We need a robot that sprays mineral wall coating indoors on housing sites. Crews spend their days on plain walls, and that's the part I want to take off them. It should do walls up to 2.8 m high in one set-up, plus window reveals and pillars, so the gun has to point any way. People can still cut in the edges by hand. On open wall the gun must run up and down at a steady 0.4 m/s, and the robot has to move along the wall while it keeps facing it.

It has to get through a finished doorway, 900 mm wide and 2,100 mm high, and weigh under 500 kg without paint, because it rides in site hoists. The floor is bare screed, and one wheel may stand 10 mm lower than the others. I want at least 45 L of coating on board, filled from our site pump, whose hose has a 1 inch cam and groove coupler. Plan on four hours of work without a cable. Our chargers are 48 V, and you can assume an average draw of 1,100 W. Allow 3 kg for gun, bracket and hose drag together. Make the face that carries the gun ISO 9409-1-50-4-M6, as we may try other tools later.

The air is full of dust and paint mist, and the coating sets hard on whatever it touches. Other trades walk around the machine, so it must notice people on every side and stop, with a stop button in reach from either long side. We expect to build about 100 a year.

---

**High walls, low doorway**

The gun must work near 2.8 m, yet the machine must pass under 2.1 m. A fixed column long enough for the carriage would stand about 2.6 m high, so it fails at the door. A short column with a long arm also loses, because every extra 100 mm of arm multiplies the weight of wrist and gun.

I choose a two-stage mast. A fixed upright ends at 1,800 mm. A stage climbs 1,000 mm on it, and a carriage climbs another 1,000 mm on the stage. The shoulder axis then travels from 548 to 2,548 mm. With both links upright and the gun level, the tip stands at 2,548 + 260 + 240 + 103 = 3,151 mm. With the lift fully up, the hood on the carriage stands at 2,878 mm. Under a 2.8 m ceiling the carriage therefore stops 100 mm short of its top, which would still put the tip at 3,051 mm.

**One motor for both stages**

A second drive on the stage would add a motor and moving power leads. Instead, two toothed belts run over pulleys in the stage, with their rear runs clamped to the upright and their front runs to the carriage. The carriage moves twice as far as the stage.

A 25 x 10 ball screw drives the stage. The motor's 3,000 rpm through a 2:1 belt gives 1,500 rpm x 10 mm = 250 mm/s, so the gun moves at 500 mm/s. I estimate the stage at 20 kg and the carriage with arm and gun at 38 kg. The screw feels (20 + 2 x 38) x 9.81 = 0.94 kN, against a rated 1.5 kN. Each lifting belt carries about 190 N of its 1,260 N.

A ball screw runs back under load. It needs 940 N x 10 mm / 2π = 1.5 N m to hold, so it has its own 3.2 N m brake on top. A broken drive belt then drops nothing while that brake is closed. In motion it is open, so a magnetic sensor on top of the brake reads the screw's own turning. The lift's drive closes the brake once screw and motor differ by a tenth of a turn, which is 1 mm of the stage's travel; the drop until it grips is to be tested.

**Mast stiffness**

The stretched arm puts about 150 N m on the upright. This is a 250 x 67 mm channel folded from 6 mm S235. At its weakest section, the window for the drive belt, that gives 150,000 / 13,700 = 11 MPa. Stiffness decides, not strength. How far the gun sags and sways with the mast up must still be worked out, with the softer aluminium stage included. The rail seats are milled after welding, since welding pulls a 1.6 m channel out of line. The stage has one constant section, so it is a 6063 extrusion.

**Moving sideways while facing the wall**

Two driven wheels with castors would have to turn the whole robot for each strip. Rollered omnidirectional wheels move sideways, but their small rollers would clog with grit and coating. I take four driven wheels, each steered through ±135°.

With 53 L of coating at an assumed 1.6 kg/L, the robot weighs about 521 kg, or 1.3 kN per wheel on average and up to about 1.8 kN at the rear. Turning a 50 mm tyre on the spot takes about 0.6 x 1,800 N x 12.5 mm = 14 N m. The steering gives 7.5 x 4 = 30 N m. The tyre stands centrally under its slewing ring, so its vertical load does not tilt the ring. Scrapers keep hardened coating from jamming under the steering gear.

Four wheels on a rigid frame would leave one hanging over a dip. The front axle therefore rocks on a pin by ±1.5°, which allows 480 x tan 1.5° = 12.6 mm between its two wheels.

**An arm that carries only what it must**

A two-axis wrist on the carriage would do flat walls but not reveals, so the arm has six joints. Its links are 260 and 240 mm. Stretched level, the shoulder holds (3 x 0.71 + 3.5 x 0.52 + 3.5 x 0.40 + 2.5 x 0.26 + 1 x 0.13) x 9.81 = 60 N m from estimated masses, against 67 N m rated. Links 50 mm longer each would need about 71 N m.

All joints share one layout: frameless motor, 100:1 strain wave reducer, rear bearing, brake and driver board. Three sizes cover the arm, rated 67, 40 and 7.8 N m. The elbow needs about 27 N m. At the first wrist joint, a level tool takes 3 x 9.81 x 0.21 = 6.2 N m.

Housings are milled from 6061 and flanges turned, because their bores and pilots set the alignment. The link tubes are bonded and pinned, with the pin holes of both ends reamed in one jig to keep the joint axes true. The last flange follows the ISO pattern.

**Paint below, electronics above**

Air spray needs a compressor and makes more mist. A bought airless piston pump needs neither compressor nor air hose. It runs from a 3 kW inverter and stands with the tank in the lower cabinet tier, each in a tray. The electronics sit above a steel bulkhead. The paint hose leaves by the lower tier's front wall and never enters the upper one.

The tank is folded and welded 304. Up to the lower edge of its filler it holds 370 x 264 x 544 mm = 53 L. It slides out to the rear for washing.

**Hoses and cables that keep their length**

The hose and the arm's supply ride in an energy chain from the upright, over a roller on the stage, to the carriage. As the carriage moves twice as far as the stage, the chain's length never changes. Arm power and bus pass through the hollow joints. The paint hose stays outside with two service loops, where it can be replaced. Cloth sleeves in sections keep coating off the arm beyond the shoulder.

**Battery and stopping**

A 48 V, 100 Ah lithium iron phosphate pack lies across the base, low between two bulkheads. It gives 4,800 Wh / 1,100 W = 4.4 h.

Two safety lidars at opposite corners of the cabinet watch the surroundings. They stop the robot from 0.5 m/s, and inside their fields it creeps at 0.1 m/s. Rubber safety edges form the outermost part of the base all round. One stop button is on the roof, toward the right side, and one on the cabinet's left wall. All of these open one safety relay, which removes drive torque, closes the brakes and stops pump and gun.

**Making a hundred a year**

Chassis, cabinet and skirt are mostly laser-cut sheet and plate, folded or rolled and welded, so they need no dedicated press tools. Printed nylon suits the odd-shaped covers, with screw wells and cable openings built in. Shafts, belt idlers and gear blanks are turned, and the gears are then hobbed.

**Assembly and service**

The axles go under the chassis first, then battery, skirt and deck. The mast follows with its drive, stage and carriage, and the arm is built outward from its shelf. The plinth and tiers come last, with the electrical plate already tested. The battery's isolator and charging socket are reached by a side hatch; the pack itself comes out only with the skirt off. Each joint's cap comes off without disturbing the motor bearing.

**Check against the brief**

- Walls to 2.8 m: met by reach, 3,051 mm with a level gun and the hood still below the ceiling. Under a ceiling the last strip needs the gun pitched up or cutting in by hand. How low the sleeved arm gets in front of the base is to be tested.
- Gun speed 0.4 m/s: met, 0.5 m/s.
- Reveals and pillars: six joints allow it; access in tight reveals is to be tested.
- Sideways travel: met, by steering all wheels to 90°.
- Doorway: met, 764 mm wide over the safety edges and 1,908 mm high over the fixed conduit, with mast down and arm folded.
- Under 500 kg: estimated 436 kg, to be weighed.
- Screed 10 mm out: the axle allows 12.6 mm, so all wheels stay down. But with a rear wheel 10 mm low, the bumper band's corner is only about 1 mm off the floor, even before the loaded tyres flatten. Band and skirt must therefore end higher, and this is to be tested.
- 45 L and the coupler: met, 53 L and a 1 inch adapter.
- Four hours on 48 V: met at 1,100 W with a new pack, which then has 8% of its charge left. Ageing and the average draw itself are to be tested. Below 92% of its capacity the pack misses the four hours, so a larger one, or the point at which it is replaced, must be settled before release.
- 3 kg tool: to be tested. Shoulder and elbow hold it, and so does the first wrist joint with the gun level, but with the gun pitched by about 40° that joint needs about 8 N m, just over its rated 7.8 N m. A strain wave reducer is rated for its mean load, and with the gun pitched half the time that is ((6.2³ + 8³) / 2)^(1/3) = 7.2 N m. As the masses are estimates, and the shoulder has only 5 N m left with the gun pitched, both joints must be tried with the full 3 kg, and the sums redone with weighed parts. A joint that then exceeds its rating needs a larger reducer.
- Tool face: met, with four M6 on a 50 mm circle, a 31.5 mm pilot and a 6 mm dowel.
- Stopping for people: equipment fitted, except for the arm at creep speed. Mast and plinth could hide a patch beside the front right wheel from both lidars, so the rear one hangs only 45 mm in from the cabinet's right side, just ahead of a pump mounting screw. Past the plinth's corner it sees the right safety edge up to 309 mm ahead of the base's centre, and past the mast the front one sees it from 262 mm on. With the rear one 40 mm further in and 20 mm further back, 142 mm of that edge would be out of sight of both. Stopping distances are to be tested. While the robot creeps inside the lidars' fields, only the safety edges react to a person, and they guard the base but not the arm. What stops the arm there is still open and must be designed in.
- Stop button from either long side: met, on the left wall at 1,292 mm, and on the roof at 1,575 mm, 320 mm in from the right edge.
- Dust and mist: joints sealed, and sleeved beyond the shoulder; life on site is to be tested. The stage's front rails lie bare, and so do the upright's rails beyond the stage's ends, and the screw when the stage is up. They need bellows, which aren't in the model yet.

The bumper band clears the floor by only 14 mm, so higher thresholds need a ramp. The rocking axle also means that the robot stands on three points until it meets its stops. Hard sideways stops with the mast up must be tried early. Until they are passed, the controller holds travel to 0.1 m/s whenever the stage is raised, which slows the moves between strips.

design.py (build123d, millimetres) builds the pieces and their assembly, and ends with product, the parts list, where each made piece names the folder of its shop programs. Its other words: bodies: what moves as one, the first standing still; joins: how the copies of a body hold; joints: a tree, each at 0 in the pose drawn; stops: copies that meet at the end of a range; couples: gears, screws, belts and cables; rolls: how it runs on the floor; cables: drawn only; order: each copy with the way it comes from, and how far; show: about six seconds of the product at work; along: threaded on before the wire is fixed; yearly: how many are made in a year; spec: the ratings, loads, sizes and flows of such a product; drives: what moves each axis; tools: tool points with their payload. Part 1 of 6:

FILE: design.py
"""Wall coating spray robot: steered base, cabinet, two-stage mast and a sleeved six-axis arm with an airless gun."""

import math
from contextlib import contextmanager, nullcontext
from types import SimpleNamespace as Sizes

from build123d import *


UP, DOWN, FRONT, REAR, FAR, NEAR = (0, 0, 1), (0, 0, -1), (1, 0, 0), (-1, 0, 0), (0, 1, 0), (0, -1, 0)

# ---------------------------------------------------------------- sizes: fasteners
PITCH = {3: 0.5, 4: 0.7, 5: 0.8, 6: 1, 8: 1.25, 12: 1.75}
CLEAR = {3: 3.4, 4: 4.5, 5: 5.5, 6: 6.6, 8: 9, 12: 13.5}
CAP_HEAD = {3: 5.5, 4: 7, 5: 8.5, 6: 10, 8: 13, 12: 18}
COUNTERBORE = {3: 6.5, 4: 8, 5: 10, 6: 11, 8: 15}
BUTTON_HEAD = {3: (5.7, 1.65), 4: (7.6, 2.2), 5: (9.5, 2.75), 6: (10.5, 3.3), 8: (14, 4.4)}
LEAD_IN = 0.5
CLINCH = {3: (4.2, 6.3, 1.5), 4: (5.4, 7.9, 2)}  # hole, body and height of a self-clinching nut
STOP_NUT = {4: (7, 6.6, 5.6, 3.2, 5), 5: (8, 7.5, 6.4, 4.7, 6.2)}
WASHER = {6: (6.4, 12, 1.6), 8: (8.4, 16, 1.6)}  # ISO 7089
KEY_DEPTHS = {5: (3, 2.3), 6: (3.5, 2.8)}  # in shaft and hub, DIN 6885
STUD_FOOT, STUD_L, LUG_T, LUG_L = 0.8, 12, 1, 16

# ---------------------------------------------------------------- sizes: base
BASE_L, BASE_W, BASE_R = 760, 720, 100
SHEET = 1.5
SKIRT_Z = 16
CHASSIS_Z, CHASSIS_T = 201, 8
DECK_T = 3
DECK_Z = CHASSIS_Z + CHASSIS_T + DECK_T
EDGE_H, EDGE_T, EDGE_GROOVE = 25, 22, (9, 2.5)  # the safety edge is the outermost part all round
BAND_Z, BAND_H, BAND_T = 14, 24, 4
BAY_X, TRAY_Z, TRAY_T = 129, 20, 6  # battery bay between the bulkheads
LUG_X, LUG_W = 363, 120
TUBE_L, TUBE_W, TUBE_H, TUBE_WALL, TUBE_Z = 480, 30, 15, 2, 37
KEEL_T, KEEL_TOP, KEEL_LOW, KEEL_SCREW_Z = 15, 140, (30, 56), ((45, 125), (70, 125))  # at the bulkhead and at the lug
SKIRT_TOP_X, SKIRT_END_Y, SKIRT_LOW_Z = (-240, -80, 80, 240), (40, 210), 44  # the low screws stand clear of the band
DECK_SCREWS = [(x, y) for x in (-335, 335) for y in (-290, 290)]
COVER_D, COVER_T, COVER_PCD = 140, 2, 130
SQUARE_COVER_X, SQUARE_COVER = 200, (60, 110)
HATCH_X, HATCH_Z = (-195, 155), (40, 185)
HATCH_LATCH, HATCH_HINGE_Z = (-165, 130), 135
DUCT_D, DUCTS = 33, [(-116, 165), (-60, 165), (-122, -172), (-122, -130)]  # cable ways up through deck and plinth
BATTERY, BATTERY_Y = (220, 620, 160), 15
BATTERY_SCREWS = [(x, BATTERY_Y + side * (BATTERY[1] / 2 + 12)) for x in (-70, 70) for side in (-1, 1)]
ISOLATOR_X, EDGE_LEAD_X, EDGE_LEAD_Z = 0, -100, 193

# ---------------------------------------------------------------- sizes: wheel modules
AXLE_X, TRACK_Y = 250, 240
WHEEL_D, WHEEL_W, RIM_D = 160, 50, 130
LEG_Y, LEG_T, LEG_W, LEG_SCREWS = 28, 12, 116, (-41, 0, 41)
GUSSET_X, GUSSET_L, GUSSET_H, GUSSET_SCREW_Y = 41, 35, 47, 66
SCRAPER_T, SCRAPER_GAP, SCRAPER_SCREW_Z = 3, 1, (144, 156)
COIL_R, COIL_TURNS, COIL_ROOM, COIL_FLOOR, COIL_SLOT, COIL_INLET = 21.2, 3, 50, 2, 9, (44.5, 55)  # the travel motor's cable lies coiled round the steering axis
HUB_GEAR_D, HUB_GEAR_PCD, HUB_GEAR_ANGLES, HUB_OUT_D, HUB_OUT_PCD, HUB_FACE_Y = 70, 86, range(30, 360, 60), 64, 48, -16
MODULE, GEAR_TEETH, PINION_TEETH, BACKLASH = 2, 108, 27, 0.2
GEAR_Z, GEAR_T = 163, 10
GEAR_CENTRES = MODULE * (GEAR_TEETH + PINION_TEETH) / 2
RING_BORE, RING_D, RING_H, RING_PCI, RING_PCO = 55, 120, 15, 65, 105
RING_Z = GEAR_Z + GEAR_T + 1
AXLE_Z, AXLE_T, AXLE_W, AXLE_WAIST, AXLE_END_R = RING_Z + RING_H, 10, 218, 150, 70
CHEEK_L, CHEEK_H, CHEEK_T, CHEEK_SCREWS = 296, 31, 8, (-110, -40, 40, 110)
MOTOR_PLATE_Z, MOTOR_PLATE_L = AXLE_Z - CHEEK_H - 8, 296
STEER_PILOT, STEER_HOLES, STEER_SHAFT, PINION_W = 60, 58, 14, 13
STOP_PIN_R, STOP_PIN_ANGLE = 85, 142
PIVOT_Z, PIVOT_D, BUSH_D, BUSH_FLANGE, KEEPER_PITCH = 174, 16, 20, 2, 36
SHIM_PACK = 1.8  # chosen from 0.8 to 2.8 for the welded axle, to leave 0.2 of play at each end
ROCK = 1.5  # degrees each way
AXLE_BOLTS = [(x, y) for x in (-75, 75) for y in (-85, 85)]

# ---------------------------------------------------------------- sizes: plinth and cabinet
CAB_REAR, CAB_FRONT, CAB_W, CAB_R = -380, 20, 470, 35
FLOOR_Z, SPLIT_Z, ROOF_Z = 315, 935, 1545
FLOOR_T, ROOF_T, SHELF_T = 8, 2, 3
PLINTH_X, PLINTH_T, PLINTH_FOOT_T, PLINTH_BOLTS = -165, 3, 5, [(x, y) for x in (-140, -70, 0) for y in (-217, 217)]
LOWER_END, COVER_END, COVER_SCREW_X, COVER_SCREW_Z = -332, -300, -318, (340, 483, 626, 769, 912)
LEDGE_L, LEDGE_W, LEDGE_T, LEDGE_X, LEDGE_SCREWS = 340, 18, 6, -160, (-145, 55, 135)
LEDGE_Y = CAB_W / 2 - 2 * SHEET - LEDGE_W / 2
UPPER_DOOR_X, UPPER_DOOR_Z = (-296, -8), (958, 1522)
LOWER_DOOR_X, LOWER_DOOR_Z = (-298, 18), (318, 932)
UPPER_LAP, LOWER_LAP, HATCH_LAP = 8, 12, 8
FOAM_T, GASKET_T = 3, 2  # a door's foam, free and squeezed
LATCH_X, UPPER_LATCH_Z, LOWER_LATCH_Z = -240, (1102, 1444), (490, 838)
UPPER_HINGE_Z, LOWER_HINGE_Z = (1065, 1410), (380, 880)
HINGE_HOLES, HINGE_AXIS = (12, 13), 5
LATCH_SCREWS, TONGUE_L, TONGUE_T = (-30, -70), 60, 3
TONGUE_W, TONGUE_RAMP, TONGUE_RAMP_ANGLE = 18, 1.8, 25  # its edges draw the door onto the foam
FANS, FAN, FAN_HOLES = [(-171, 813), (-66, 813)], 92, 82.5
PANEL_AT, PANEL, PANEL_HOLES = (-216, 690), (116, 80), (104, 68)
LOUVRE, LOUVRE_X, LOUVRE_Z, LOUVRE_PITCH, LOUVRE_ROWS = (76, 10, 5), (-175, -65), 376, 30, 9
BEACON_AT, SOUNDER_AT, STOP_AT = (-320, -170), (-262, -130), (-205, -60)
CONDUIT_AT, CONDUIT_D, LINE_AT, LINE_D = (-140, -70), 36, (-85, -170), 16
FAR_STOP = (-185, 1292)  # the second stop button, on the far wall
ANTENNA_AT = (-315, 1470)  # on the far wall
REAR_LIDAR_AT, FRONT_LIDAR_AT = (-310, -190), (55, 295)  # on opposite corners, so that the two see all round
LIDAR_HOLES, LIDAR_LEAD_HOLE, LIDAR_LEAD_AT, LIDAR_DECK_HOLE = 44, 14, (-135, 280), 20
RANGER_AT, RANGER_LENSES, RANGER_HOLES = (168, 282), 18, 46  # in the plinth's front, below and beside the carriage's way
TANK_X, TANK_Y, TANK_H, TANK_R, TANK_T = (-364, 10), (-60, 208), 590, 8, 2
SUCTION_AT, FILLER_AT, RETURN_AT, FILLER_D = (-205, 800), (-200, 880), (-262, 880), 33.7
DIP_D, DIP_WALL, DIP_R, DIP_OUT, DIP_IN, DIP_GAP = 18, 1.5, 40, 48, 60, 5  # the dip tube draws the tank empty
VALVE_GRIP, VALVE_L, VALVE_TAIL = 20, 54, 36
LID_D, LID_PCD, LID_RUBBER, LID_GAP = 190, 172, 2, 1.6  # the lid's gasket, free and squeezed
TANK_MID = (sum(TANK_X) / 2, sum(TANK_Y) / 2)
STRAP_Z, STRAP_W, POST = (480, 760), 25, (30, 8)
PUMP_AT, PUMP_FEET, MOUNT_H = (-265, -142), (170, 112), 20
PUMP_TRAY_AT, PUMP_TRAY, FLOOR_COLLAR = (-266, -139), (210, 146, 18), 25
HOSE_D, HOSE_HOLE, HOSE_HOLE_AT = 12, 18, (-142, 905)  # the paint hose leaves the lower tier by its front wall
RACK_X, RACK_Z, RACK_T, RACK_POSTS, RACK_SCREW_Z = (-345, 5), (965, 1515), 6, (-270, -65), (1125, 1500)
RACK_POST = 20
RACK_Y = CAB_W / 2 - SHEET - RACK_POST
DRIVE, DRIVE_X, DRIVE_Z = (30, 110, 100), [-314 + 36 * k for k in range(9)], 1040
DIN_Z, DIN_L, DIN_SCREWS = 1205, 330, (-325, -15)
COMPUTER, COMPUTER_AT = (170, 130, 60), (-250, 1390)
CONTROLLER, CONTROLLER_AT = (56, 130, 60), (-128, 1390)
IO_BOARD, IO_AT, IO_HOLES = (80, 110), (-48, 1390), (70, 100)
IO_PLUGS = {"supply": (-33, -30), "bus": (-33, -14), "panel": (-33, 14), "rangefinder": (33, -36), "level": (33, -21), "fan 1": (33, -7), "fan 2": (33, 7), "beacon": (33, 21), "sounder": (33, 35)}
INVERTER, INVERTER_AT = (150, 260, 95), (-280, -72)
LOOM_AT, LOOM_D = (-128, -178), 52  # the cables' way up through floor and bulkhead
TIER_HOLES = [LOOM_AT, (-52, -118)]
FUSES, FUSES_AT = (60, 170, 35), (-95, 40)  # it lies crosswise
PRECHARGE, PRECHARGE_AT = (30, 70, 60), (-280, 1290)  # and so does this
TIER_FAN_AT, VENT, VENT_X, VENT_Z, VENT_PITCH, VENT_ROWS = (-145, -88), (70, 4), (-208, -128), 1380, 10, 14  # the electrics' air leaves by the far wall
BULKHEAD_STUDS = [(-165, -15, REAR), (-30, -175, NEAR), (-10, -175, FAR), (-10, -60, NEAR)]  # earth studs and the way their lugs point
UPPER_DOOR_STUD, LOWER_DOOR_STUD, FLOOR_STUD = (-45, 1130), (-20, 700), (-10, -185)
LINE_CLAMP_AT, LINE_CLAMP_HOLES, LINE_CLAMP_H = (-146, 1185), 27, 19  # on the front wall

# ---------------------------------------------------------------- sizes: mast, drawn 300 up from its lowest place
LIFT_DOWN, LIFT_UP = 300, 700
MAST_X, MAST_W, MAST_DEEP, MAST_T, MAST_R, MAST_TOP = 40, 250, 67, 6, 8, 1800
FOOT_T = 15
FOOT_TOP = CHASSIS_Z + CHASSIS_T + FOOT_T
FOOT_BOLTS = [(62, -58), (92, -58), (62, 58), (92, 58), (-85, -25), (-85, 100), (-10, 25), (-10, 100)]
RAIL_Y, RAIL_W, RAIL_PITCH, BLOCK_H, BLOCK_L, BLOCK_HOLES = 93, 20, 60, 30, 77.5, (36, 32)
SEAT_W, SEAT_T, SEAT_SHOULDER, SHOE_T, SHOE_L = 30, 10, 2, 25, 80
SPOT_DEEP = 1  # the seats of the screw's supports are milled with those of the rails, after welding
RAIL_X = MAST_X + MAST_T + SEAT_T
STAGE_X, STAGE_WEB, STAGE_DEEP, STAGE_Z, STAGE_END = RAIL_X + BLOCK_H + SHOE_T, 10, 38, (615, 1859), 4
STAGE_BLOCKS, BUFFER = (655, 1018), 20
SEAT_Z = (STAGE_BLOCKS[0] - SHOE_L / 2 - LIFT_DOWN - BUFFER, STAGE_BLOCKS[1] + SHOE_L / 2 + LIFT_UP + BUFFER)
MAST_RAIL_L, STAGE_RAIL_L = 1470, 1200
SCREW_X, SCREW_Z, SCREW_L, SCREW_LEAD = 72, 320, 1115, 10
NUT_Z, NUT_BRACKET_H, NUT_ANGLES, NUT_PCD = 650, 40, (90, 45, 135, 225, 270, 315), 51
NUT_BRACKET_SCREWS = [(y, z) for y in (-26, 26) for z in (9, 31)]
SUPPORT_SCREWS = [(y, z) for y in (-29, 29) for z in (-24, -8)]
CAP_SCREWS = [(x, y) for x in (-2, 24) for y in (-30, 30)]
MOTOR_TEETH, SCREW_TEETH, DRIVE_BELT_TEETH, DRIVE_CENTRES, DRIVE_ANGLE, PULLEY_Z = 22, 44, 100, 166.6, 45, 238  # HTD 5M
LIFT_MOTOR_AT = (SCREW_X - DRIVE_CENTRES * math.cos(math.radians(DRIVE_ANGLE)), -DRIVE_CENTRES * math.sin(math.radians(DRIVE_ANGLE)))
LIFT_MOTOR_Z, LIFT_MOTOR_PCD = 275, 90
STAND_EAR_Y, STAND_EAR_T, STAND_SLIDE, IDLER_SLIDE = 50, 10, 3, 2.5  # slots that tension the belts, each way
MOTOR_KEY, SCREW_KEY, BRAKE_KEY = (6, 19, (-32, -12)), (5, 17, (-75, -57)), (5, 14, (SCREW_L + 20, SCREW_L + 38))  # width, shaft and ends
TOP_SUPPORT_H, SCREW_BRAKE, SCREW_BRAKE_PCD, SCREW_BRAKE_HUB = 26, (64, 36), 54, (SCREW_L + 16, SCREW_L + 43)  # the screw has a brake of its own
SCREW_SENSOR, SCREW_SENSOR_PCD = (44, 24, 10), 34  # on that brake; it reads a magnet on the screw's end
GUARD_X, GUARD_W, GUARD_H, GUARD_WALL, GUARD_SCREWS = 116, 156, 39, 2.5, [(-60, -6), (60, -6)]
BELT_Y, BELT_W, IDLER_R, IDLER_X, IDLER_Z, IDLER_SCREWS = 52, 16, 24, 105, (705, 1826), (-30, 30)
CLAMP_W, CLAMP_T, CLAMP_HOLES, ANCHOR_Z, CARRIAGE_CLAMP_Z = 34, 6, (24, 25), 1463, 1076
ANCHOR_ENDS, CARRIAGE_CLAMP_ENDS = (-28, 28), (-43, 28)  # 11 and 14 teeth
BELT_PITCH, BELT_BACK, BELT_TOOTH, TOOTH_TIP, GROOVE = 5, 1.5, 1.2, 2.5, (18, 3.6, 1.3)  # AT5, 2.7 thick over its teeth
BELT_BED = BELT_BACK - 0.1  # the carriage's clamp squeezes the belt's back
SWITCH_Y, SWITCH_Z, SWITCH_LEAD_HOLE, SWITCH_LEAD_AT = 47, (365, 1375), 11, (64, 70)  # 2 mm beside the nut bracket; they trip 15 mm before the buffers
SHELF_WALL, SHELF_LEAD_HOLE, SHELF_LEAD_X, SHELF_LEAD_Z = 10, 14, -106, -45
ARM_CABLE_D, CABLE_SEAL_L, CABLE_SEAL_SQUEEZE, LEAD_ROOM = 10, 8, 0.4, (12, 16)  # the arm's cable enters the first joint through a seal
TIE_Z, TIE_H, TIE_T, TIE_SIDE_X, TIE_WEB_Y = 683, 86, 6, 80, (-90, 90)
TILT_AT, TILT_LEAD_HOLE, TILT_LEAD_AT = (88, 465), 10, (-150, 258)
MAST_STRIP_X, MAST_STRIP_SCREW_X = (21, 66), 60
MAST_STRIP_Z, MAST_STRIP_SCREW_Z = ((226, 638), (728, ROOF_Z)), ((250, 610), (880, 1200, 1520))
STAGE_STRIP_X, STAGE_STRIP_T, STAGE_STRIP_PITCH = (108, 128), 2, 120
END_SCREWS = (-110, -25, 25, 110)
CONDUIT_CLAMP, CONDUIT_CLAMP_Z, CONDUIT_CLAMP_HOLES = (70, 30, 48), 1765, 52  # inside the upright
# The energy chain rises from the upright, passes over a roller on the stage and comes down to the carriage, so its length never changes.
CHAIN_T, CHAIN_W, CHAIN_R, CHAIN_X, CHAIN_CROWN = 20, 32, 60, 92, 1945
CHAIN_END_Z, CHAIN_END_T, CHAIN_END_SCREW_Z = (1135, 1180), 7, (1145, 1170)  # its two end brackets
CHAIN_Y = -MAST_W / 2 - CHAIN_END_T - CHAIN_T / 2
ROLLER_D, ROLLER_ARM_X, ROLLER_ARM_T, ROLLER_ARM_SCREWS = 30, 121, 10, (-110, -75)
ROLLER_AT = (CHAIN_Y - CHAIN_R, CHAIN_CROWN - (CHAIN_T + ROLLER_D) / 2)

# ---------------------------------------------------------------- sizes: carriage
CARRIAGE_X, CARRIAGE_T, CARRIAGE_W, CARRIAGE_Z = STAGE_X + STAGE_WEB + BLOCK_H, 15, 320, (950, 1200)
CARRIAGE_BLOCKS = (STAGE_Z[0] + BUFFER + LIFT_DOWN + BLOCK_L / 2, STAGE_Z[1] - BUFFER - LIFT_UP - BLOCK_L / 2)
SIDE_T, SIDE_SCREW_Z = 10, (1002, 1027, 1052, 1077, 1102)
SIDE_BOX_X, SIDE_BOX_Z, SIDE_BOX_DEEP, SIDE_BOX_SEAM = (42, 122), (990, 1194), 108, 1140
CASE_X, CASE_Z, CASE_DEEP = (148, 214), (1112, 1290), 70
MANIFOLD_X, MANIFOLD_Z = (217, 252), (1155, 1290)
HOOD_X, HOOD_Z, HOOD_DEEP, HOOD_RIB_Z = (142, 248), (1291, 1478), 76, 1362
SIDE_BOX_SCREWS, CASE_SCREWS = [(56, 1160), (111, 1030)], [(181, 1275), (181, 1127)]
HOOD_SCREWS, DAMPER_SCREWS = [(155, 1305), (235, 1305), (155, 1420), (235, 1420)], [(195, 1305), (195, 1448)]
ARM_BOX, ARM_BOX_AT, MANIFOLD_SCREWS = (50, 95, 50), (181, 1201), [(234, 1275), (234, 1170)]
DAMPER_PORT_Z, SUPPLY_OFF = 1345, 22
CHAIN_POST_L = 2 * CHAIN_R - CHAIN_Y - CHAIN_T / 2 - CHAIN_END_T - CARRIAGE_W / 2 - SIDE_T
CASE_PORTS = {13: [(164, 40), (198, 40)], 8: [(164, 18), (198, 18)]}  # holes under the controller: x and depth
SENSOR_LEAD_AT = (224, 33)
SHELF_Z, SHELF_W = (970, 1055), 136
SHELF_BOLTS = [(y, z) for y in (-24, 24) for z in (985, 1040)] + [(y, 1012) for y in (-54, 54)]

# ---------------------------------------------------------------- sizes: arm
J1_X, UPPER_ARM, FOREARM, UPPER_ANGLE, FORE_ANGLE = 320, 260, 240, -10, 9
FLANGE_T, PILOT_DEEP, INPUT_ROOM, SPIGOT_D, FOOT_PITCH, FOOT_SEAT = 10, 0.7, 1.6, 24, 26, 9
CAP_H, CAP_WALL, CAP_ANGLES = 36, 2.5, (35, 145, 215, 325)
STRETCH = 2  # a V-ring's bore is so much smaller than its seat
BRAKE_H, BRAKE_PCD, SPACER_H, BOARD_D, BOARD_T = 12, 62, 10, 69, 1.6
MOTOR_TRACK_R, OUTPUT_TRACK_R, OUTPUT_RING_D, OUTPUT_RING_GAP = 24, 13.5, 34, 1.6  # the output's ring stands so far off the board
CABLE_TUBE_D, CABLE_TUBE_BORE, CABLE_TUBE_END, RING_HUB_H, GUIDE_FLANGE = 13, 9, 12, 4.5, 0.8
PLATE_SCREW_ANGLES, COUNTER_PLATE, BRAKE_DISC_T = (17, 163, 197, 343), 1.5, 2.5
OUTPUT_DOWEL, FOOT_DOWEL, TUBE_PIN = (3, 8, 4), (4, 10, 6), (5, 10)  # diameter, length, and how deep it is pressed in
DOWEL_PLAY = 0.2  # round a dowel's free end: it only clocks, and the pilot or spigot centres
SOCKET_L, SOCKET_UNDER, TUBE_PLAY, TUBE_PIN_IN = 22, 0.5, 0.1, 12  # the tubes' ends are turned under their drawn size
LEAD_HOLE, LEAD_INSET, LEAD_DEEP, LEAD_WELL = 10, 9, 7, 13  # the leads' way through an end plate, and under it


def joint_sizes(**given):
    """One size of joint. z = 0 is the reducer's seat, the output looks to +z, and the housing's foot to -x."""
    s = Sizes(**given)
    s.input = s.face + 1 - s.length
    s.stack_z = s.input - 3.5
    s.plate = s.rear - 7
    s.foot = s.r + 1
    return s


SIZE_14 = joint_sizes(size=14, r=41, od=74, ft=7, pcd=64, n=8, m=3, body=54, depth=26, face=19, length=52.5, bore=14, shaft=18, out=45, out_pcd=34, out_n=8, out_m=3, in_d=27, in_pcd=20.5,
                      motor=50, stack=8, ends=4, gap=35, rotor=26, rim=1.6, rear=-52, bearing=(25, 37), brake=52, mid=32, off=33.5, foot_m=4, foot_l=60, rotor_l=45,
                      torque=7.8, peak=28, motor_torque=0.25, brake_torque=0.3, grams=(483, 142, 74, 40, 43, 33, 90))
SIZE_20 = joint_sizes(size=20, r=51, od=95, ft=8, pcd=84, n=12, m=3, body=74, depth=25.5, face=19, length=51.5, bore=21, shaft=26, out=62, out_pcd=46, out_n=8, out_m=4, in_d=34, in_pcd=27.5,
                      motor=70, stack=10, ends=5, gap=51, rotor=40, rim=2, rear=-56, bearing=(35, 47), brake=70, mid=32, off=43.5, foot_m=5, foot_l=70, rotor_l=50,
                      torque=40, peak=82, motor_torque=0.75, brake_torque=1, grams=(938, 276, 120, 89, 103, 72, 190))
SIZE_25 = joint_sizes(size=25, r=61, od=115, ft=9, pcd=102, n=12, m=4, body=90, depth=27.5, face=21, length=55.5, bore=29, shaft=35, out=76, out_pcd=57, out_n=12, out_m=4, in_d=42, in_pcd=35.5,
                      motor=85, stack=13, ends=5.5, gap=63, rotor=51, rim=2.2, rear=-59, bearing=(40, 52), brake=80, mid=34, off=52.5, foot_m=6, foot_l=80, rotor_l=50,
                      torque=67, peak=157, motor_torque=1.4, brake_torque=1.6, grams=(1428, 420, 200, 164, 168, 120, 260))
UPPER_ROOT = Sizes(joint=SIZE_25, next=SIZE_20, r=58, axis=36, half=36, reach=85, socket=58, tube=60, length=UPPER_ARM)
FORE_ROOT = Sizes(joint=SIZE_20, next=SIZE_14, r=46, axis=51, half=31, reach=72, socket=48, tube=50, length=FOREARM)
TOOL_D, TOOL_T, TOOL_PCD, TOOL_PILOT = 63, 16, 50, 31.5  # ISO 9409-1-50-4-M6
GUN_D, GUN_PCD, GUN_ANGLES, ADAPTER_T = 80, 68, (25, 115, 205, 295), 12

# ---------------------------------------------------------------- sizes: gun and sleeve
GUN_HEAD, GUN_TIP, GUARD_D = (190, 235), 312, 56  # from the gun's seat
CLOTH = 1.5
# Rows of the sleeve: along, low edge, high edge, half the depth, depth of the folds.
UPPER_SLEEVE = [(104, -32.2, 32.2, 32.2, 0), (122, -32.2, 32.2, 32.2, 0), (142, -47, 48, 44, 2), (165, -62, 58, 54, 4), (195, -76, 66, 72, 4), (230, -86, 72, 82, 3), (262, -86, 78, 84, 3), (295, -76, 76, 80, 2), (315, -60, 62, 68, 1), (335, -36, 38, 42, 0)]
FORE_SLEEVE = [(-78, -26, 40, 30, 0), (-64, -50, 66, 54, 2), (-40, -76, 84, 64, 5), (-8, -88, 78, 68, 6), (28, -86, 76, 66, 6), (62, -84, 62, 62, 6), (100, -80, 96, 64, 6), (135, -76, 104, 66, 6), (170, -72, 92, 68, 5), (205, -68, 84, 74, 4), (240, -60, 74, 76, 3), (272, -52, 60, 70, 2), (286, -39, 45, 55, 1), (296, -24, 30, 36, 0)]
WRIST_SLEEVE = [(-96.5, -45, 45, 43, 0), (-80, -48, 48, 46, 1), (-55, -50, 50, 51, 2), (-25, -50, 50, 52, 2), (0, -49, 49, 50, 2), (16, -48, 48, 47, 1)]
GUN_SLEEVE = [(2, -41.6, 41.6, 41.6, 0), (16, -41.6, 41.6, 41.6, 0), (34, -64, 46, 48, 2), (56, -74, 44, 52, 3), (90, -70, 48, 52, 3.5), (124, -58, 56, 48, 3.5), (150, -44, 46, 40, 3), (172, -27, 28, 26, 1), (187, -13.6, 13.6, 13.6, 0), (201, -13.6, 13.6, 13.6, 0)]

CUT = Mode.SUBTRACT
ORIGIN = [(0, 0)]


# ---------------------------------------------------------------- features that the pieces are built from
def polar(d, angles, at=(0, 0)):
    """Points on a circle: at the given angles, or so many evenly spaced."""
    angles = [360 * k / angles for k in range(angles)] if isinstance(angles, int) else angles
    return [(at[0] + d / 2 * math.cos(math.radians(a)), at[1] + d / 2 * math.sin(math.radians(a))) for a in angles]


def corners(wide, high, at=(0, 0)):
    return [(at[0] + i * wide / 2, at[1] + k * high / 2) for i in (-1, 1) for k in (-1, 1)]


def span(size, mid=0):
    return mid - size / 2, mid + size / 2


def inset(ends, by):
    return ends[0] + by, ends[1] - by


def middle(ends):
    return (ends[0] + ends[1]) / 2


def pad(x, y, z, r=0, on=Plane.XY, mode=Mode.ADD):
    """A rectangle with rounded corners, extruded over z; a pocket with mode=CUT."""
    with BuildSketch(on.offset(z[0])) as outline:
        with Locations((middle(x), middle(y))):
            RectangleRounded(x[1] - x[0], y[1] - y[0], r) if r else Rectangle(x[1] - x[0], y[1] - y[0])
    extrude(outline.sketch, z[1] - z[0], dir=on.z_dir, mode=mode)


def profile(points, z, r=0, on=Plane.XY, mode=Mode.ADD):
    """A polygon with rounded corners, extruded over z."""
    with BuildSketch(on.offset(z[0])) as outline:
        Polygon(*points, align=None)
        if r:
            fillet(outline.vertices(), r)
    extrude(outline.sketch, z[1] - z[0], dir=on.z_dir, mode=mode)


def boss(d, z, at=ORIGIN, on=Plane.XY, mode=Mode.ADD):
    with BuildSketch(on.offset(z[0])) as outline:
        with Locations(*at):
            Circle(d / 2)
    extrude(outline.sketch, z[1] - z[0], dir=on.z_dir, mode=mode)


def bore(d, z, at=ORIGIN, on=Plane.XY):
    boss(d, z, at, on, CUT)


def slot(a, b, wide, z, on=Plane.XY, mode=CUT):
    with BuildSketch(on.offset(z[0])) as outline:
        with Locations(((a[0] + b[0]) / 2, (a[1] + b[1]) / 2)):
            SlotCenterToCenter(math.dist(a, b), wide, math.degrees(math.atan2(b[1] - a[1], b[0] - a[0])))
    extrude(outline.sketch, z[1] - z[0], dir=on.z_dir, mode=mode)


def tapped(m, face, deep, at, on=Plane.XY):
    """A blind thread from face, toward the side that deep's sign gives, with its core hole three pitches further."""
    bore(m, (face, face + deep), at, on)
    bore(round(m - PITCH[m], 1), (face + deep, face + deep + math.copysign(3 * PITCH[m], deep)), at, on)


def counterbored(m, z, deep, at, on=Plane.XY):
    """Clearance holes over z, with the head's seat deep below z[1]."""
    bore(CLEAR[m], z, at, on)
    bore(COUNTERBORE[m], (z[1], z[1] - math.copysign(deep, z[1] - z[0])), at, on)


def countersunk(m, z, at):
    """Clearance holes over z, with a 90 degree seat at z[1] (ISO 10642)."""
    bore(CLEAR[m], z, at)
    with Locations(*[(x, y, z[1]) for x, y in at]):
        Cone(0, 1.12 * m, 1.12 * m, align=(Align.CENTER, Align.CENTER, Align.MAX), mode=CUT)


def turned(*points, on=Plane.XY, mode=Mode.ADD):
    """Revolves the section (diameter, z) about z. A third number chamfers that corner."""
    section = []
    for k, (d, z, *cut) in enumerate(points):
        here = Vector(d / 2, z)
        others = [Vector(p[0] / 2, p[1]) for p in (points[k - 1], points[(k + 1) % len(points)])]
        section += [here + (other - here).normalized() * cut[0] for other in others] if cut else [here]
    with BuildSketch(Plane(on.origin, on.x_dir, -on.y_dir)) as outline:
        Polygon(*section, align=None)
    revolve(outline.sketch, Axis(on.origin, on.z_dir), mode=mode)


def ring(d, hole, z, edge=0):
    cut = (edge,) if edge else ()
    turned((hole, z[0]), (d, z[0], *cut), (d, z[1], *cut), (hole, z[1]))


def channel(web, leg, t, r, length):
    """A folded U along z: the web's outside lies on x = 0, and the legs point to +x."""
    with BuildSketch() as outline:
        with Locations((leg, 0)):
            RectangleRounded(2 * leg, web, r + t)
            RectangleRounded(2 * (leg - t), web - 2 * t, r, mode=CUT)
            Rectangle(2 * leg, 2 * web, align=(Align.MIN, Align.CENTER), mode=CUT)
    extrude(outline.sketch, length)


def teeth(count, z):
    """An involute wheel of MODULE, 20 degrees, with a tooth on +x."""
    pitch_r, angle = MODULE * count / 2, math.radians(20)
    base, root, tip = pitch_r * math.cos(angle), pitch_r - 1.25 * MODULE, pitch_r + MODULE
    involute = lambda r: math.tan(a := math.acos(min(base / r, 1))) - a
    half = lambda r: (math.pi * MODULE / 2 - BACKLASH) / 2 / pitch_r + involute(pitch_r) - involute(r)
    low = max(root + 0.3 * MODULE, base)
    flank = [(root, half(low) + 0.2 * MODULE / root), (low, half(low)), (pitch_r, half(pitch_r)), (tip, half(tip))]
    edges = []
    for k in range(count):
        at = lambda r, a: Vector(r * math.cos(a + 2 * math.pi * k / count), r * math.sin(a + 2 * math.pi * k / count), z[0])
        rise, fall = [at(r, -a) for r, a in flank], [at(r, a) for r, a in flank[::-1]]
        edges += [Edge.make_line(*rise[:2]), Edge.make_three_point_arc(*rise[1:]), Edge.make_line(rise[-1], fall[0]), Edge.make_three_point_arc(*fall[:3]), Edge.make_line(*fall[2:])]
        edges.append(Edge.make_line(fall[-1], at(root, 2 * math.pi / count - flank[0][1])))
    extrude(Face(Wire(edges)), z[1] - z[0], dir=UP)


def hexagon(flats, z, mode=Mode.ADD):
    with BuildSketch(Plane.XY.offset(z[0])) as outline:
        RegularPolygon(flats / 2, 6, major_radius=False)
    extrude(outline.sketch, z[1] - z[0], dir=UP, mode=mode)


# Side views: SIDE has x forward and y up and looks to the near side; END has x across and y up and looks forward.
SIDE, END = Plane.XZ, Plane.YZ


# ---------------------------------------------------------------- standard parts
def shank(d, length):
    return (0, -length), (d, -length, min(0.12 * d, 0.6))


def make_cap_screw(d, length):
    with BuildPart() as screw:
        turned(*shank(d, length), (d, 0), (CAP_HEAD[d], 0), (CAP_HEAD[d], d, 0.09 * d), (0, d))
        hexagon(0.8 * d, (0.45 * d, d), CUT)
    return screw.part


def make_button_screw(d, length):
    head, high = BUTTON_HEAD[d]
    with BuildPart() as screw:
        turned(*shank(d, length), (d, 0), (head, 0), (head, 0.15 * high), (0.88 * head, 0.45 * high), (0.68 * head, 0.78 * high), (0.42 * head, high), (0, high))
        hexagon(0.6 * d, (0.4 * high, high), CUT)
    return screw.part


def make_sunk_screw(d, length):
    with BuildPart() as screw:
        turned(*shank(d, length), (d, -0.62 * d), (2.24 * d, 0), (0, 0))
        hexagon(0.6 * d, (-0.4 * d, 0), CUT)
    return screw.part


def make_set_screw(d, length):
    with BuildPart() as screw:
        turned(*shank(d, length), (d, 0), (0, 0))
        hexagon(0.5 * d, (-0.4 * length, 0), CUT)
    return screw.part


def make_bearing_ring(d, od, wide, outer):
    """One ring of a ball bearing, standing on z = 0; the outer one includes balls and shields."""
    split = d + 0.32 * (od - d)
    with BuildPart() as race:
        if outer:
            turned((split + 0.1, 0.3), (od - split + d, 0.3), (od - split + d, 0), (od, 0), (od, wide), (od - split + d, wide), (od - split + d, wide - 0.3), (split + 0.1, wide - 0.3))
        else:
            ring(split, d, (0, wide))
    return race.part


def make_end_washer():
    with BuildPart() as washer:  # ISO 7093, M5
        ring(15, 5.3, (0, 1.2))
    return washer.part


def make_washer(m):
    with BuildPart() as washer:
        ring(WASHER[m][1], WASHER[m][0], (0, WASHER[m][2]))
    return washer.part


def make_sealing_washer():
    with BuildPart() as washer:
        ring(6, 3.1, (0, 0.5))
    return washer.part


def make_clinch_nut(m):
    hole, body, high = CLINCH[m]
    with BuildPart() as nut:
        turned((m, -0.9), (hole, -0.9), (hole, 0), (body, 0), (body, high), (m, high))
    return nut.part


def make_stop_nut(m):
    """ISO 10511, with a nylon insert."""
    flats, collar, crown, thread, high = STOP_NUT[m]
    with BuildPart() as nut:
        hexagon(flats, (0, thread))
        turned((0, thread), (collar, thread), (crown, high), (0, high))
        bore(m, (0, high))
    return nut.part


def make_weld_stud():
    with BuildPart() as stud:  # ISO 13918 PT, M5
        turned((0, 0), (6.5, 0), (6.5, STUD_FOOT), (5, STUD_FOOT), (5, STUD_L, LEAD_IN), (0, STUD_L))
    return stud.part


def make_earth_stud():
    return make_weld_stud()


def make_lid_stud():
    return make_weld_stud()


def make_earth_lug():
    with BuildPart() as lug:
        boss(10, (0, LUG_T))
        pad((0, 10), span(4), (0, LUG_T))
        boss(5, (8, LUG_L), [(0, 2.4)], END)
        bore(5.3, (0, LUG_T))
    return lug.part


def key_seat(key):
    """The floor of a keyway on the -y side of a shaft along z."""
    wide, shaft, ends = key
    return Plane((0, KEY_DEPTHS[wide][0] - shaft / 2, middle(ends)), UP, NEAR)


def keyway(key):
    wide, _, (low, high) = key
    slot(*polar(high - low - wide, 2), wide, (0, wide), key_seat(key))


def parallel_key(key):
    """DIN 6885 A."""
    wide, _, (low, high) = key
    with BuildPart() as bar:
        with BuildSketch():
            SlotOverall(high - low, wide)
        extrude(amount=wide)
        chamfer(bar.edges().filter_by(Plane.XY), 0.3)
    return bar.part


def make_stop_pin():
    with BuildPart() as pin:
        turned((0, 0), (8, 0, 0.6), (8, 20, 0.6), (0, 20))
    return pin.part


def make_dowel(d, length):
    with BuildPart() as pin:  # ISO 2338
        turned((0, 0), (d, 0, 0.1 * d), (d, length, 0.1 * d), (0, length))
    return pin.part


def make_rubber_buffer():
    with BuildPart() as buffer:
        ring(BUFFER, 0, (0, BUFFER), 1)
        bore(6, (0, 7))
        bore(6, (BUFFER - 7, BUFFER))
    return buffer.part


def make_panel_nut():
    with BuildPart() as nut:
        boss(29, (0, 6))
        bore(2.9, (0, 6), polar(29, 12))
        bore(22, (0, 6))
    return nut.part


def device(size):
    """A cased unit that lies on z = 0, with a screw tab at each end, cooling ribs and a terminal strip."""
    wide, high, deep = size
    pad(span(wide), span(high), (0, deep), 2)
    pad(span(min(wide, 40) - 6), span(high + 26), (0, 3), 3)
    bore(CLEAR[4], (0, 3), device_holes(size))
    pad(span(12, 9 - wide / 2), span(0.7 * high), (deep, deep + 8))
    for k in range(int((wide - 20) // 9)):
        pad(span(3, wide / 2 - 6 - 9 * k), span(0.8 * high), (deep - 3, deep), mode=CUT)


def device_holes(size, at=(0, 0), crosswise=False):
    return polar(size[1] + 14, (180, 0) if crosswise else (270, 90), at)


# ---------------------------------------------------------------- chassis
INNER_L, INNER_W = BASE_L - 2 * SHEET, BASE_W - 2 * SHEET
SKIRT_SCREW_Z = CHASSIS_Z + CHASSIS_T / 2
REAR_BOLTS = [(x - AXLE_X, y) for x, y in AXLE_BOLTS]
ROCKER_STOP_Y = (CHASSIS_Z - AXLE_Z - AXLE_T) / math.tan(math.radians(ROCK))
FOOT_OUTLINE = [(-105, -180), (14, -180), (14, -MAST_W / 2), (MAST_X + MAST_DEEP, -MAST_W / 2), (MAST_X + MAST_DEEP, MAST_W / 2), (-105, MAST_W / 2)]


def axle_outline(margin, z, x=0, mode=Mode.ADD):
    """The axle plate seen from above: wide in the middle, and round about each slewing ring."""
    half, r = AXLE_W / 2 + margin, AXLE_END_R + margin
    lean = math.atan2(AXLE_WAIST - TRACK_Y, half) + math.acos(r / math.hypot(half, TRACK_Y - AXLE_WAIST))
    touch = (r * math.cos(lean), TRACK_Y + r * math.sin(lean))
    with BuildSketch(Plane.XY.offset(z[0])) as outline:
        with Locations((x, 0)):
            side = [(touch[0], -touch[1]), (half, -AXLE_WAIST), (half, AXLE_WAIST), touch]
            Polygon(*side, *[(-u, -v) for u, v in side], align=None)
        with Locations((x, -TRACK_Y), (x, TRACK_Y)):
            Circle(r)
        if mode == CUT:  # the spine between the two windows is the rocker's stop
            with Locations((x, 0)):
                Rectangle(2 * AXLE_W, 2 * ROCKER_STOP_Y, mode=CUT)
    extrude(outline.sketch, z[1] - z[0], mode=mode)


def make_chassis_top():
    t = (0, CHASSIS_T)
    with BuildPart() as plate:
        pad(span(INNER_L), span(INNER_W), t, BASE_R - SHEET)
        axle_outline(4, t, AXLE_X, CUT)
        bore(RING_D, t, [(-AXLE_X, -TRACK_Y), (-AXLE_X, TRACK_Y)])
        for side in (-1, 1):
            pad(span(190), span(95, side * 297), t, 15, mode=CUT)
        pad(span(36, SQUARE_COVER_X), span(80), t, 8, mode=CUT)
        bore(DUCT_D, t, DUCTS)
        bore(CLEAR[4], t, SQUARE_COVER_SCREWS)
        bore(CLEAR[12], t, FOOT_BOLTS)
        bore(8, t, PLINTH_BOLTS + DECK_SCREWS)
        countersunk(8, t, REAR_BOLTS)
        for side in (-1, 1):
            tapped(4, side * INNER_W / 2, -side * 9, [(x, CHASSIS_T / 2) for x in SKIRT_TOP_X], SIDE)
            tapped(4, side * INNER_L / 2, -side * 9, [(k * y, CHASSIS_T / 2) for y in SKIRT_END_Y for k in (-1, 1)], END)
    return plate.part


def make_bulkhead():
    low, t = TRAY_Z + TRAY_T, (0, CHASSIS_T)
    with BuildPart() as plate:
        pad(span(INNER_W), (0, CHASSIS_Z - low), t)
        bore(12.1, t, [(0, PIVOT_Z - low)])
        bore(CLEAR[8], t, [(0, z - low) for z in KEEL_SCREW_Z[0]])
        for side in (-1, 1):
            pad(span(200, side * 170), (45, 125), t, 20, mode=CUT)
    return plate.part


def make_battery_tray():
    with BuildPart() as plate:
        pad(span(2 * (BAY_X + CHASSIS_T)), span(INNER_W), (0, TRAY_T))
        bore(6, (0, TRAY_T), BATTERY_SCREWS)
        bore(10, (0, TRAY_T), corners(2 * BAY_X - 24, 400))  # drains
    return plate.part


def make_pivot_lug():
    low, t = TUBE_Z + TUBE_W / 2, (0, CHASSIS_T)
    with BuildPart() as plate:
        pad(span(LUG_W), (0, CHASSIS_Z - low), t)
        bore(CLEAR[8], t, [(0, z - low) for z in KEEL_SCREW_Z[1]])
        bore(PIVOT_D + 0.1, t, [(0, PIVOT_Z - low)])
        bore(4, t, [(side * KEEPER_PITCH / 2, PIVOT_Z - low) for side in (-1, 1)])
    return plate.part


KEEL_X = (BAY_X + CHASSIS_T, LUG_X)


def make_keel():
    """Carries the front lug from the bulkhead, and sets the gap between them; seen from the near side."""
    (rear, front), (deep, shallow) = KEEL_X, KEEL_LOW
    with BuildPart() as keel:
        profile([(rear, deep), (rear + 40, deep), (front - 40, shallow), (front, shallow), (front, KEEL_TOP), (rear, KEEL_TOP)], (0, KEEL_T))
        for x, way, heights in zip(KEEL_X, (1, -1), KEEL_SCREW_Z):
            tapped(8, x, way * 15, [(z, KEEL_T / 2) for z in heights], END)
    return keel.part


def make_bumper_tube():
    """Its x points up, and -y outward."""
    with BuildPart() as tube:
        pad(span(TUBE_W), span(TUBE_H), span(TUBE_L), 3)
        pad(span(TUBE_W - 2 * TUBE_WALL), span(TUBE_H - 2 * TUBE_WALL), span(TUBE_L), mode=CUT)
        bore(3, (TUBE_H / 2, TUBE_H / 2 - TUBE_WALL), [(SKIRT_LOW_Z - TUBE_Z, k * y) for y in SKIRT_END_Y for k in (-1, 1)], SIDE)
    return tube.part


def make_duct_liner():
    with BuildPart() as liner:
        ring(DUCT_D - 0.1, DUCT_D - 3, (0, CHASSIS_T))
    return liner.part


def make_mast_pad():
    with BuildPart() as plate:
        pad((-105, 112), (-80, 122), (0, 12), 10)
        bore(12, (0, 12), FOOT_BOLTS)
    return plate.part


# ---------------------------------------------------------------- axles and wheel modules
RING_ANGLES = [22.5 + 45 * k for k in range(8)]
STEER_Y = TRACK_Y - GEAR_CENTRES
CHEEK_X = (AXLE_W - CHEEK_T) / 2


def make_axle_plate():
    t = (0, AXLE_T)
    with BuildPart() as plate:
        axle_outline(0, t)
        for side in (-1, 1):
            centre = (0, side * TRACK_Y)
            bore(80, t, [centre])
            slot(centre, (0, side * (TRACK_Y - 88)), 18, t)  # the travel motor's cable
            countersunk(5, t, polar(RING_PCO, RING_ANGLES, centre))
            bore(7.98, t, polar(2 * STOP_PIN_R, (side * 90 - STOP_PIN_ANGLE, side * 90 + STOP_PIN_ANGLE), centre))
        pad(span(110), span(110), t, 20, mode=CUT)
        bore(8, t, AXLE_BOLTS)
    return plate.part


def make_axle_cheek():
    with BuildPart() as plate:
        pad(span(CHEEK_L), (0, CHEEK_H), (0, CHEEK_T))
        bore(BUSH_D - 0.02, (0, CHEEK_T), [(0, PIVOT_Z - AXLE_Z + CHEEK_H)])
        tapped(5, 0, -10, [(y, CHEEK_T / 2) for y in CHEEK_SCREWS], SIDE)
    return plate.part


def make_steering_motor_plate():
    t = (0, 8)
    with BuildPart() as plate:
        pad(span(AXLE_W), span(MOTOR_PLATE_L), t, 8)
        pad(span(150), span(100), t, 20, mode=CUT)
        for side in (-1, 1):
            bore(STEER_PILOT + 0.2, t, [(0, side * STEER_Y)])
            bore(5, t, corners(STEER_HOLES, STEER_HOLES, (0, side * STEER_Y)))
            bore(CLEAR[5], t, [(side * CHEEK_X, y) for y in CHEEK_SCREWS])
    return plate.part


def make_axle_shim():
    with BuildPart() as plate:
        pad(span(190), span(36), (0, CHASSIS_Z - AXLE_Z - AXLE_T), 5)
        bore(CLEAR[8], (0, 2), [(x, 0) for x, y in AXLE_BOLTS if y > 0])
    return plate.part


def make_pivot_bush():
    with BuildPart() as bush:
        turned((PIVOT_D + 0.04, -8), (BUSH_D, -8, 0.4), (BUSH_D, 0), (26, 0), (26, BUSH_FLANGE), (PIVOT_D + 0.04, BUSH_FLANGE))
    return bush.part


def make_shim_pack():
    with BuildPart() as pack:  # DIN 988; its rings are drawn as one
        ring(22, PIVOT_D + 0.1, (0, SHIM_PACK))
    return pack.part


def make_rocker_pin():
    length = LUG_X - BAY_X
    with BuildPart() as pin:
        turned((0, -CHASSIS_T + 1), (12, -CHASSIS_T + 1, LEAD_IN), (12, 0), (PIVOT_D, 0, LEAD_IN), (PIVOT_D, length - 0.2, LEAD_IN), (0, length - 0.2))
    return pin.part


def make_pin_keeper():
    with BuildPart() as plate:
        slot((-KEEPER_PITCH / 2, 0), (KEEPER_PITCH / 2, 0), 20, (0, 3), mode=Mode.ADD)
        bore(CLEAR[4], (0, 3), polar(KEEPER_PITCH, 2))
    return plate.part


LEG_MID = LEG_Y + LEG_T / 2
FORK_SCREWS = [([(x, LEG_MID) for x in LEG_SCREWS], 6.2, 16), ([(x, GUSSET_SCREW_Y) for x in (-GUSSET_X, GUSSET_X)], 3, 20)]  # places, depth of the head, length


def make_steering_gear():
    top = GEAR_T + 1
    with BuildPart() as gear:
        teeth(GEAR_TEETH, (0, GEAR_T))
        turned((0, GEAR_T), (78, GEAR_T), (78, top), (RING_BORE - 0.04, top), (RING_BORE - 0.04, top + 3, LEAD_IN), (0, top + 3))
        bore(COIL_ROOM, (COIL_FLOOR, top + 3))  # shut toward the tyre; the cable comes in behind the leg
        slot((COIL_R, 0), (COIL_R, COIL_INLET[0]), COIL_SLOT, (COIL_FLOOR, top + 3))
        slot(*[(COIL_R, y) for y in COIL_INLET], COIL_SLOT, (0, top + 3))
        bore(5, (0, top), polar(RING_PCI, RING_ANGLES))
        for at, deep, _ in FORK_SCREWS:
            counterbored(6, (0, top), deep + top - GEAR_T, at)
        bore(7.98, (0, GEAR_T), [(0, STOP_PIN_R)])
    return gear.part


def make_steering_pinion():
    with BuildPart() as pinion:
        teeth(PINION_TEETH, (0, PINION_W))
        bore(STEER_SHAFT + 0.02, (0, PINION_W))
        pad((0, STEER_SHAFT / 2 + 2.3), span(5), (0, PINION_W), mode=CUT)  # keyway, DIN 6885
    return pinion.part


def make_pinion_key():
    with BuildPart() as key:
        slot((0, 3.5), (0, 8.5), 5, (STEER_SHAFT / 2 - 3, STEER_SHAFT / 2 + 2), END, Mode.ADD)
    return key.part


def make_wheel_leg():
    high, t = GEAR_Z - WHEEL_D / 2, (0, LEG_T)
    with BuildPart() as leg:
        with BuildSketch():
            Circle(52)
            Polygon((-52, 0), (52, 0), (LEG_W / 2, high - 25), (LEG_W / 2, high), (-LEG_W / 2, high), (-LEG_W / 2, high - 25), align=None)
        extrude(amount=LEG_T)
        bore(HUB_GEAR_D + 0.3, t)
        bore(5, t, polar(HUB_GEAR_PCD, HUB_GEAR_ANGLES))
        tapped(6, -high, 14, [(x, LEG_T / 2) for x in LEG_SCREWS], SIDE)
        for side in (-1, 1):
            tapped(4, side * LEG_W / 2, -side * 8, [(z - WHEEL_D / 2, LEG_T / 2) for z in SCRAPER_SCREW_Z], END)
    return leg.part


def make_leg_gusset():
    """x runs outboard from the leg, and y = 0 lies under the steering gear."""
    with BuildPart() as gusset:
        profile([(0, 0), (0, -GUSSET_H), (8, -GUSSET_H), (GUSSET_L, -GUSSET_H / 2), (GUSSET_L, 0)], (0, LEG_T))
        tapped(6, 0, 15, [(GUSSET_SCREW_Y - LEG_Y - LEG_T, LEG_T / 2)], SIDE)
    return gusset.part


def make_tyre_scraper():
    """On the leg's edge; it takes off the tread what would jam under the steering gear."""
    low = round(WHEEL_D / 2 + math.sqrt((WHEEL_D / 2 + SCRAPER_GAP) ** 2 - (LEG_W / 2) ** 2), 1)
    with BuildPart() as scraper:
        pad((-WHEEL_W / 2 - 2, LEG_Y + LEG_T + 1), (low, GEAR_Z - 0.5), (0, SCRAPER_T), 1.5)
        bore(CLEAR[4], (0, SCRAPER_T), [(LEG_MID, z) for z in SCRAPER_SCREW_Z])
    return scraper.part


def make_wheel_hub():
    """z = 0 lies on the hub gear's output, and the rim reaches back over the gear."""
    back, front = HUB_FACE_Y - WHEEL_W / 2, HUB_FACE_Y + WHEEL_W / 2
    with BuildPart() as hub:
        turned((20, 0), (HUB_OUT_D + 0.04, 0), (HUB_OUT_D + 0.04, -3, LEAD_IN), (RIM_D - 16, -3), (RIM_D - 16, back, 1), (RIM_D - 0.1, back, 1), (RIM_D - 0.1, front, 1), (20, front, LEAD_IN))
        bore(CLEAR[6], (0, front), polar(HUB_OUT_PCD, 6))
    return hub.part


def make_tyre():
    with BuildPart() as tyre:
        ring(WHEEL_D, RIM_D, span(WHEEL_W), 3)
    return tyre.part


def make_travel_servo():
    """z = 0 lies on the leg's outer face; the hub gear reaches through the leg into the wheel."""
    nose = HUB_FACE_Y + 8.3 - LEG_Y - LEG_T
    with BuildPart() as case:
        turned((0, nose + 12), (30.2, nose + 12), (30.2, nose), (HUB_GEAR_D, nose, 1), (HUB_GEAR_D, 0), (96, 0), (96, 6), (74, 6), (74, 40), (72, 40), (72, 42), (74, 42), (74, 58, 4), (0, 58))
        bore(CLEAR[5], (0, 6), polar(HUB_GEAR_PCD, HUB_GEAR_ANGLES))
        pad(span(16, -COIL_R), (15, 43), (11, 29), 2)  # plug for power, brake and encoder
    return case.part


def make_travel_output():
    with BuildPart() as output:
        turned((0, 0), (HUB_OUT_D, 0, LEAD_IN), (HUB_OUT_D, 8), (30, 8), (30, 20), (0, 20))
        bore(6, (0, 8), polar(HUB_OUT_PCD, 6))
    return output.part

def make_steering_servo():
    """z = 0 is the flange's face."""
    with BuildPart() as case:
        turned((0, -112), (54, -112, 3), (54, -58), (52, -58), (52, -55), (56, -55), (56, -8), (STEER_PILOT, -8), (STEER_PILOT, 4, LEAD_IN), (20.2, 4), (20.2, -14), (0, -14))
        pad(span(72), span(72), (-8, 0), 6)
        bore(20.2, (-14, 4))
        bore(CLEAR[5], (-8, 0), corners(STEER_HOLES, STEER_HOLES))
        pad(span(20), (-38, -24), (-96, -76), 2)  # plug
    return case.part


def make_steering_output():
    """z = 0 is the pinion's shoulder."""
    low = MOTOR_PLATE_Z - 13.7 - (GEAR_Z - 1)
    with BuildPart() as shaft:
        turned((0, low), (20, low), (20, 0), (STEER_SHAFT, 0), (STEER_SHAFT, PINION_W - 0.5, LEAD_IN), (0, PINION_W - 0.5))
        slot((0, 3.5), (0, 8.5), 5, (STEER_SHAFT / 2 - 3, STEER_SHAFT), END)
        bore(5, (PINION_W - 12, PINION_W))
    return shaft.part


def make_slewing_ring_outer():
    with BuildPart() as race:
        ring(RING_D, 85.1, (0, RING_H), LEAD_IN)
        bore(5, (0, RING_H), polar(RING_PCO, RING_ANGLES))
    return race.part


def make_slewing_ring_inner():
    with BuildPart() as race:
        turned((RING_BORE, 0), (85, 0), (85, RING_H - 0.5), (RING_BORE, RING_H - 0.5))
        bore(CLEAR[5], (0, RING_H), polar(RING_PCI, RING_ANGLES))
        bore(9, (9, RING_H), polar(RING_PCI, RING_ANGLES))
    return race.part


# ---------------------------------------------------------------- battery, skirt and deck
def make_battery():
    wide, long, high = BATTERY
    with BuildPart() as pack:
        pad(span(wide), span(long, BATTERY_Y), (0, high), 6)
        pad(span(wide - 40), span(long + 44, BATTERY_Y), (0, 4), 6)
        bore(CLEAR[6], (0, 4), BATTERY_SCREWS)
        face = long / 2 - BATTERY_Y
        boss(44, (face, face + 20), [(ISOLATOR_X, 100)], SIDE)  # isolator
        pad(span(10, ISOLATOR_X), span(40, 100), (face + 20, face + 34), 3, SIDE)
        pad(span(36, 40), span(24, 50), (face, face + 24), 3, SIDE)  # charging socket
        pad(span(36, -40), span(24, 50), (face, face + 16), 3, SIDE)  # power plug
    return pack.part


def hinge_holes(x, z, side):
    """Screws of one leaf of a surface hinge whose pin stands at x."""
    return [(x + side * HINGE_HOLES[0], z + k * HINGE_HOLES[1]) for k in (-1, 1)]


def skirt_half(hatch):
    """Half of the skirt. The web is the robot's side; y runs to the rear on the near half."""
    top, low = SKIRT_SCREW_Z - SKIRT_Z, SKIRT_LOW_Z - SKIRT_Z
    with BuildPart() as skirt:
        channel(BASE_L, BASE_W / 2 - 0.5, SHEET, BASE_R - SHEET, CHASSIS_Z + CHASSIS_T - SKIRT_Z)
        bore(CLEAR[4], (0, SHEET), [(x, top) for x in SKIRT_TOP_X], END)
        for m, z in ((4, top), (3, low)):
            bore(CLEAR[m], span(BASE_L), [(BASE_W / 2 - y, z) for y in SKIRT_END_Y], SIDE)
        bore(5, (0, SHEET), [(-EDGE_LEAD_X, EDGE_LEAD_Z - SKIRT_Z)], END)
        if hatch:
            x, z = inset(HATCH_X, HATCH_LAP), inset(HATCH_Z, HATCH_LAP)
            pad((-x[1], -x[0]), (z[0] - SKIRT_Z, z[1] - SKIRT_Z), (0, SHEET), 5, END, CUT)
            bore(CLINCH[3][0], (0, SHEET), [(-x, z - SKIRT_Z) for x, z in hinge_holes(HATCH_X[1] + 1, HATCH_HINGE_Z, 1)], END)
    return skirt.part


def make_near_skirt():
    return skirt_half(True)


def make_far_skirt():
    return skirt_half(False)


def make_bumper_band():
    with BuildPart() as band:
        channel(BASE_L + 2 * BAND_T, BASE_W / 2 + BAND_T - 0.2, BAND_T, BASE_R, BAND_H)
    return band.part


def make_safety_edge():
    z, (wide, deep) = (DECK_Z - EDGE_H, DECK_Z), EDGE_GROOVE
    with BuildPart() as edge:
        pad(span(BASE_L + 2 * EDGE_T), span(BASE_W + 2 * EDGE_T), z, BASE_R + EDGE_T)
        fillet(edge.edges().filter_by(Plane.XY), EDGE_H / 2 - 1)
        pad(span(BASE_L), span(BASE_W), z, BASE_R, mode=CUT)
        pad(span(BASE_L + 2 * deep), span(BASE_W + 2 * deep), span(wide, SKIRT_SCREW_Z), BASE_R + deep, mode=CUT)  # room for the skirt's screws
        pad(span(2 * BASE_L), (0, BASE_W), z, mode=CUT)
    return edge.part


COVER_SCREWS = [p for side in (-1, 1) for p in polar(COVER_PCD, 4, (AXLE_X, side * TRACK_Y))]
SQUARE_COVER_SCREWS = corners(SQUARE_COVER[0] - 12, SQUARE_COVER[1] - 12, (SQUARE_COVER_X, 0))


def make_deck():
    t = (0, DECK_T)
    with BuildPart() as deck:
        pad(span(BASE_L), span(BASE_W), t, BASE_R)
        profile([(x + math.copysign(1, x), y + math.copysign(1, y)) for x, y in FOOT_OUTLINE], t, 3, mode=CUT)
        bore(RING_D - 2, t, [(AXLE_X, -TRACK_Y), (AXLE_X, TRACK_Y)])
        pad(span(36, SQUARE_COVER_X), span(80), t, 8, mode=CUT)
        bore(DUCT_D + 1, t, DUCTS[:2])
        pad((DUCTS[2][0] - 15, -80), (DUCTS[2][1] - 15, DUCTS[3][1] + 15), t, 10, mode=CUT)
        bore(CLEAR[8], t, PLINTH_BOLTS + DECK_SCREWS)
        bore(3, t, COVER_SCREWS + SQUARE_COVER_SCREWS)
        bore(CLEAR[4], t, corners(LIDAR_HOLES, LIDAR_HOLES, FRONT_LIDAR_AT))
        bore(LIDAR_DECK_HOLE, t, [FRONT_LIDAR_AT])
    return deck.part


def make_round_cover():
    with BuildPart() as cover:
        boss(COVER_D, (0, COVER_T))
        bore(CLEAR[3], (0, COVER_T), polar(COVER_PCD, 4))
    return cover.part


def make_square_cover():
    with BuildPart() as cover:
        pad(span(SQUARE_COVER[0]), span(SQUARE_COVER[1]), (0, COVER_T), 6)
        bore(CLEAR[3], (0, COVER_T), [(x - SQUARE_COVER_X, y) for x, y in SQUARE_COVER_SCREWS])
    return cover.part
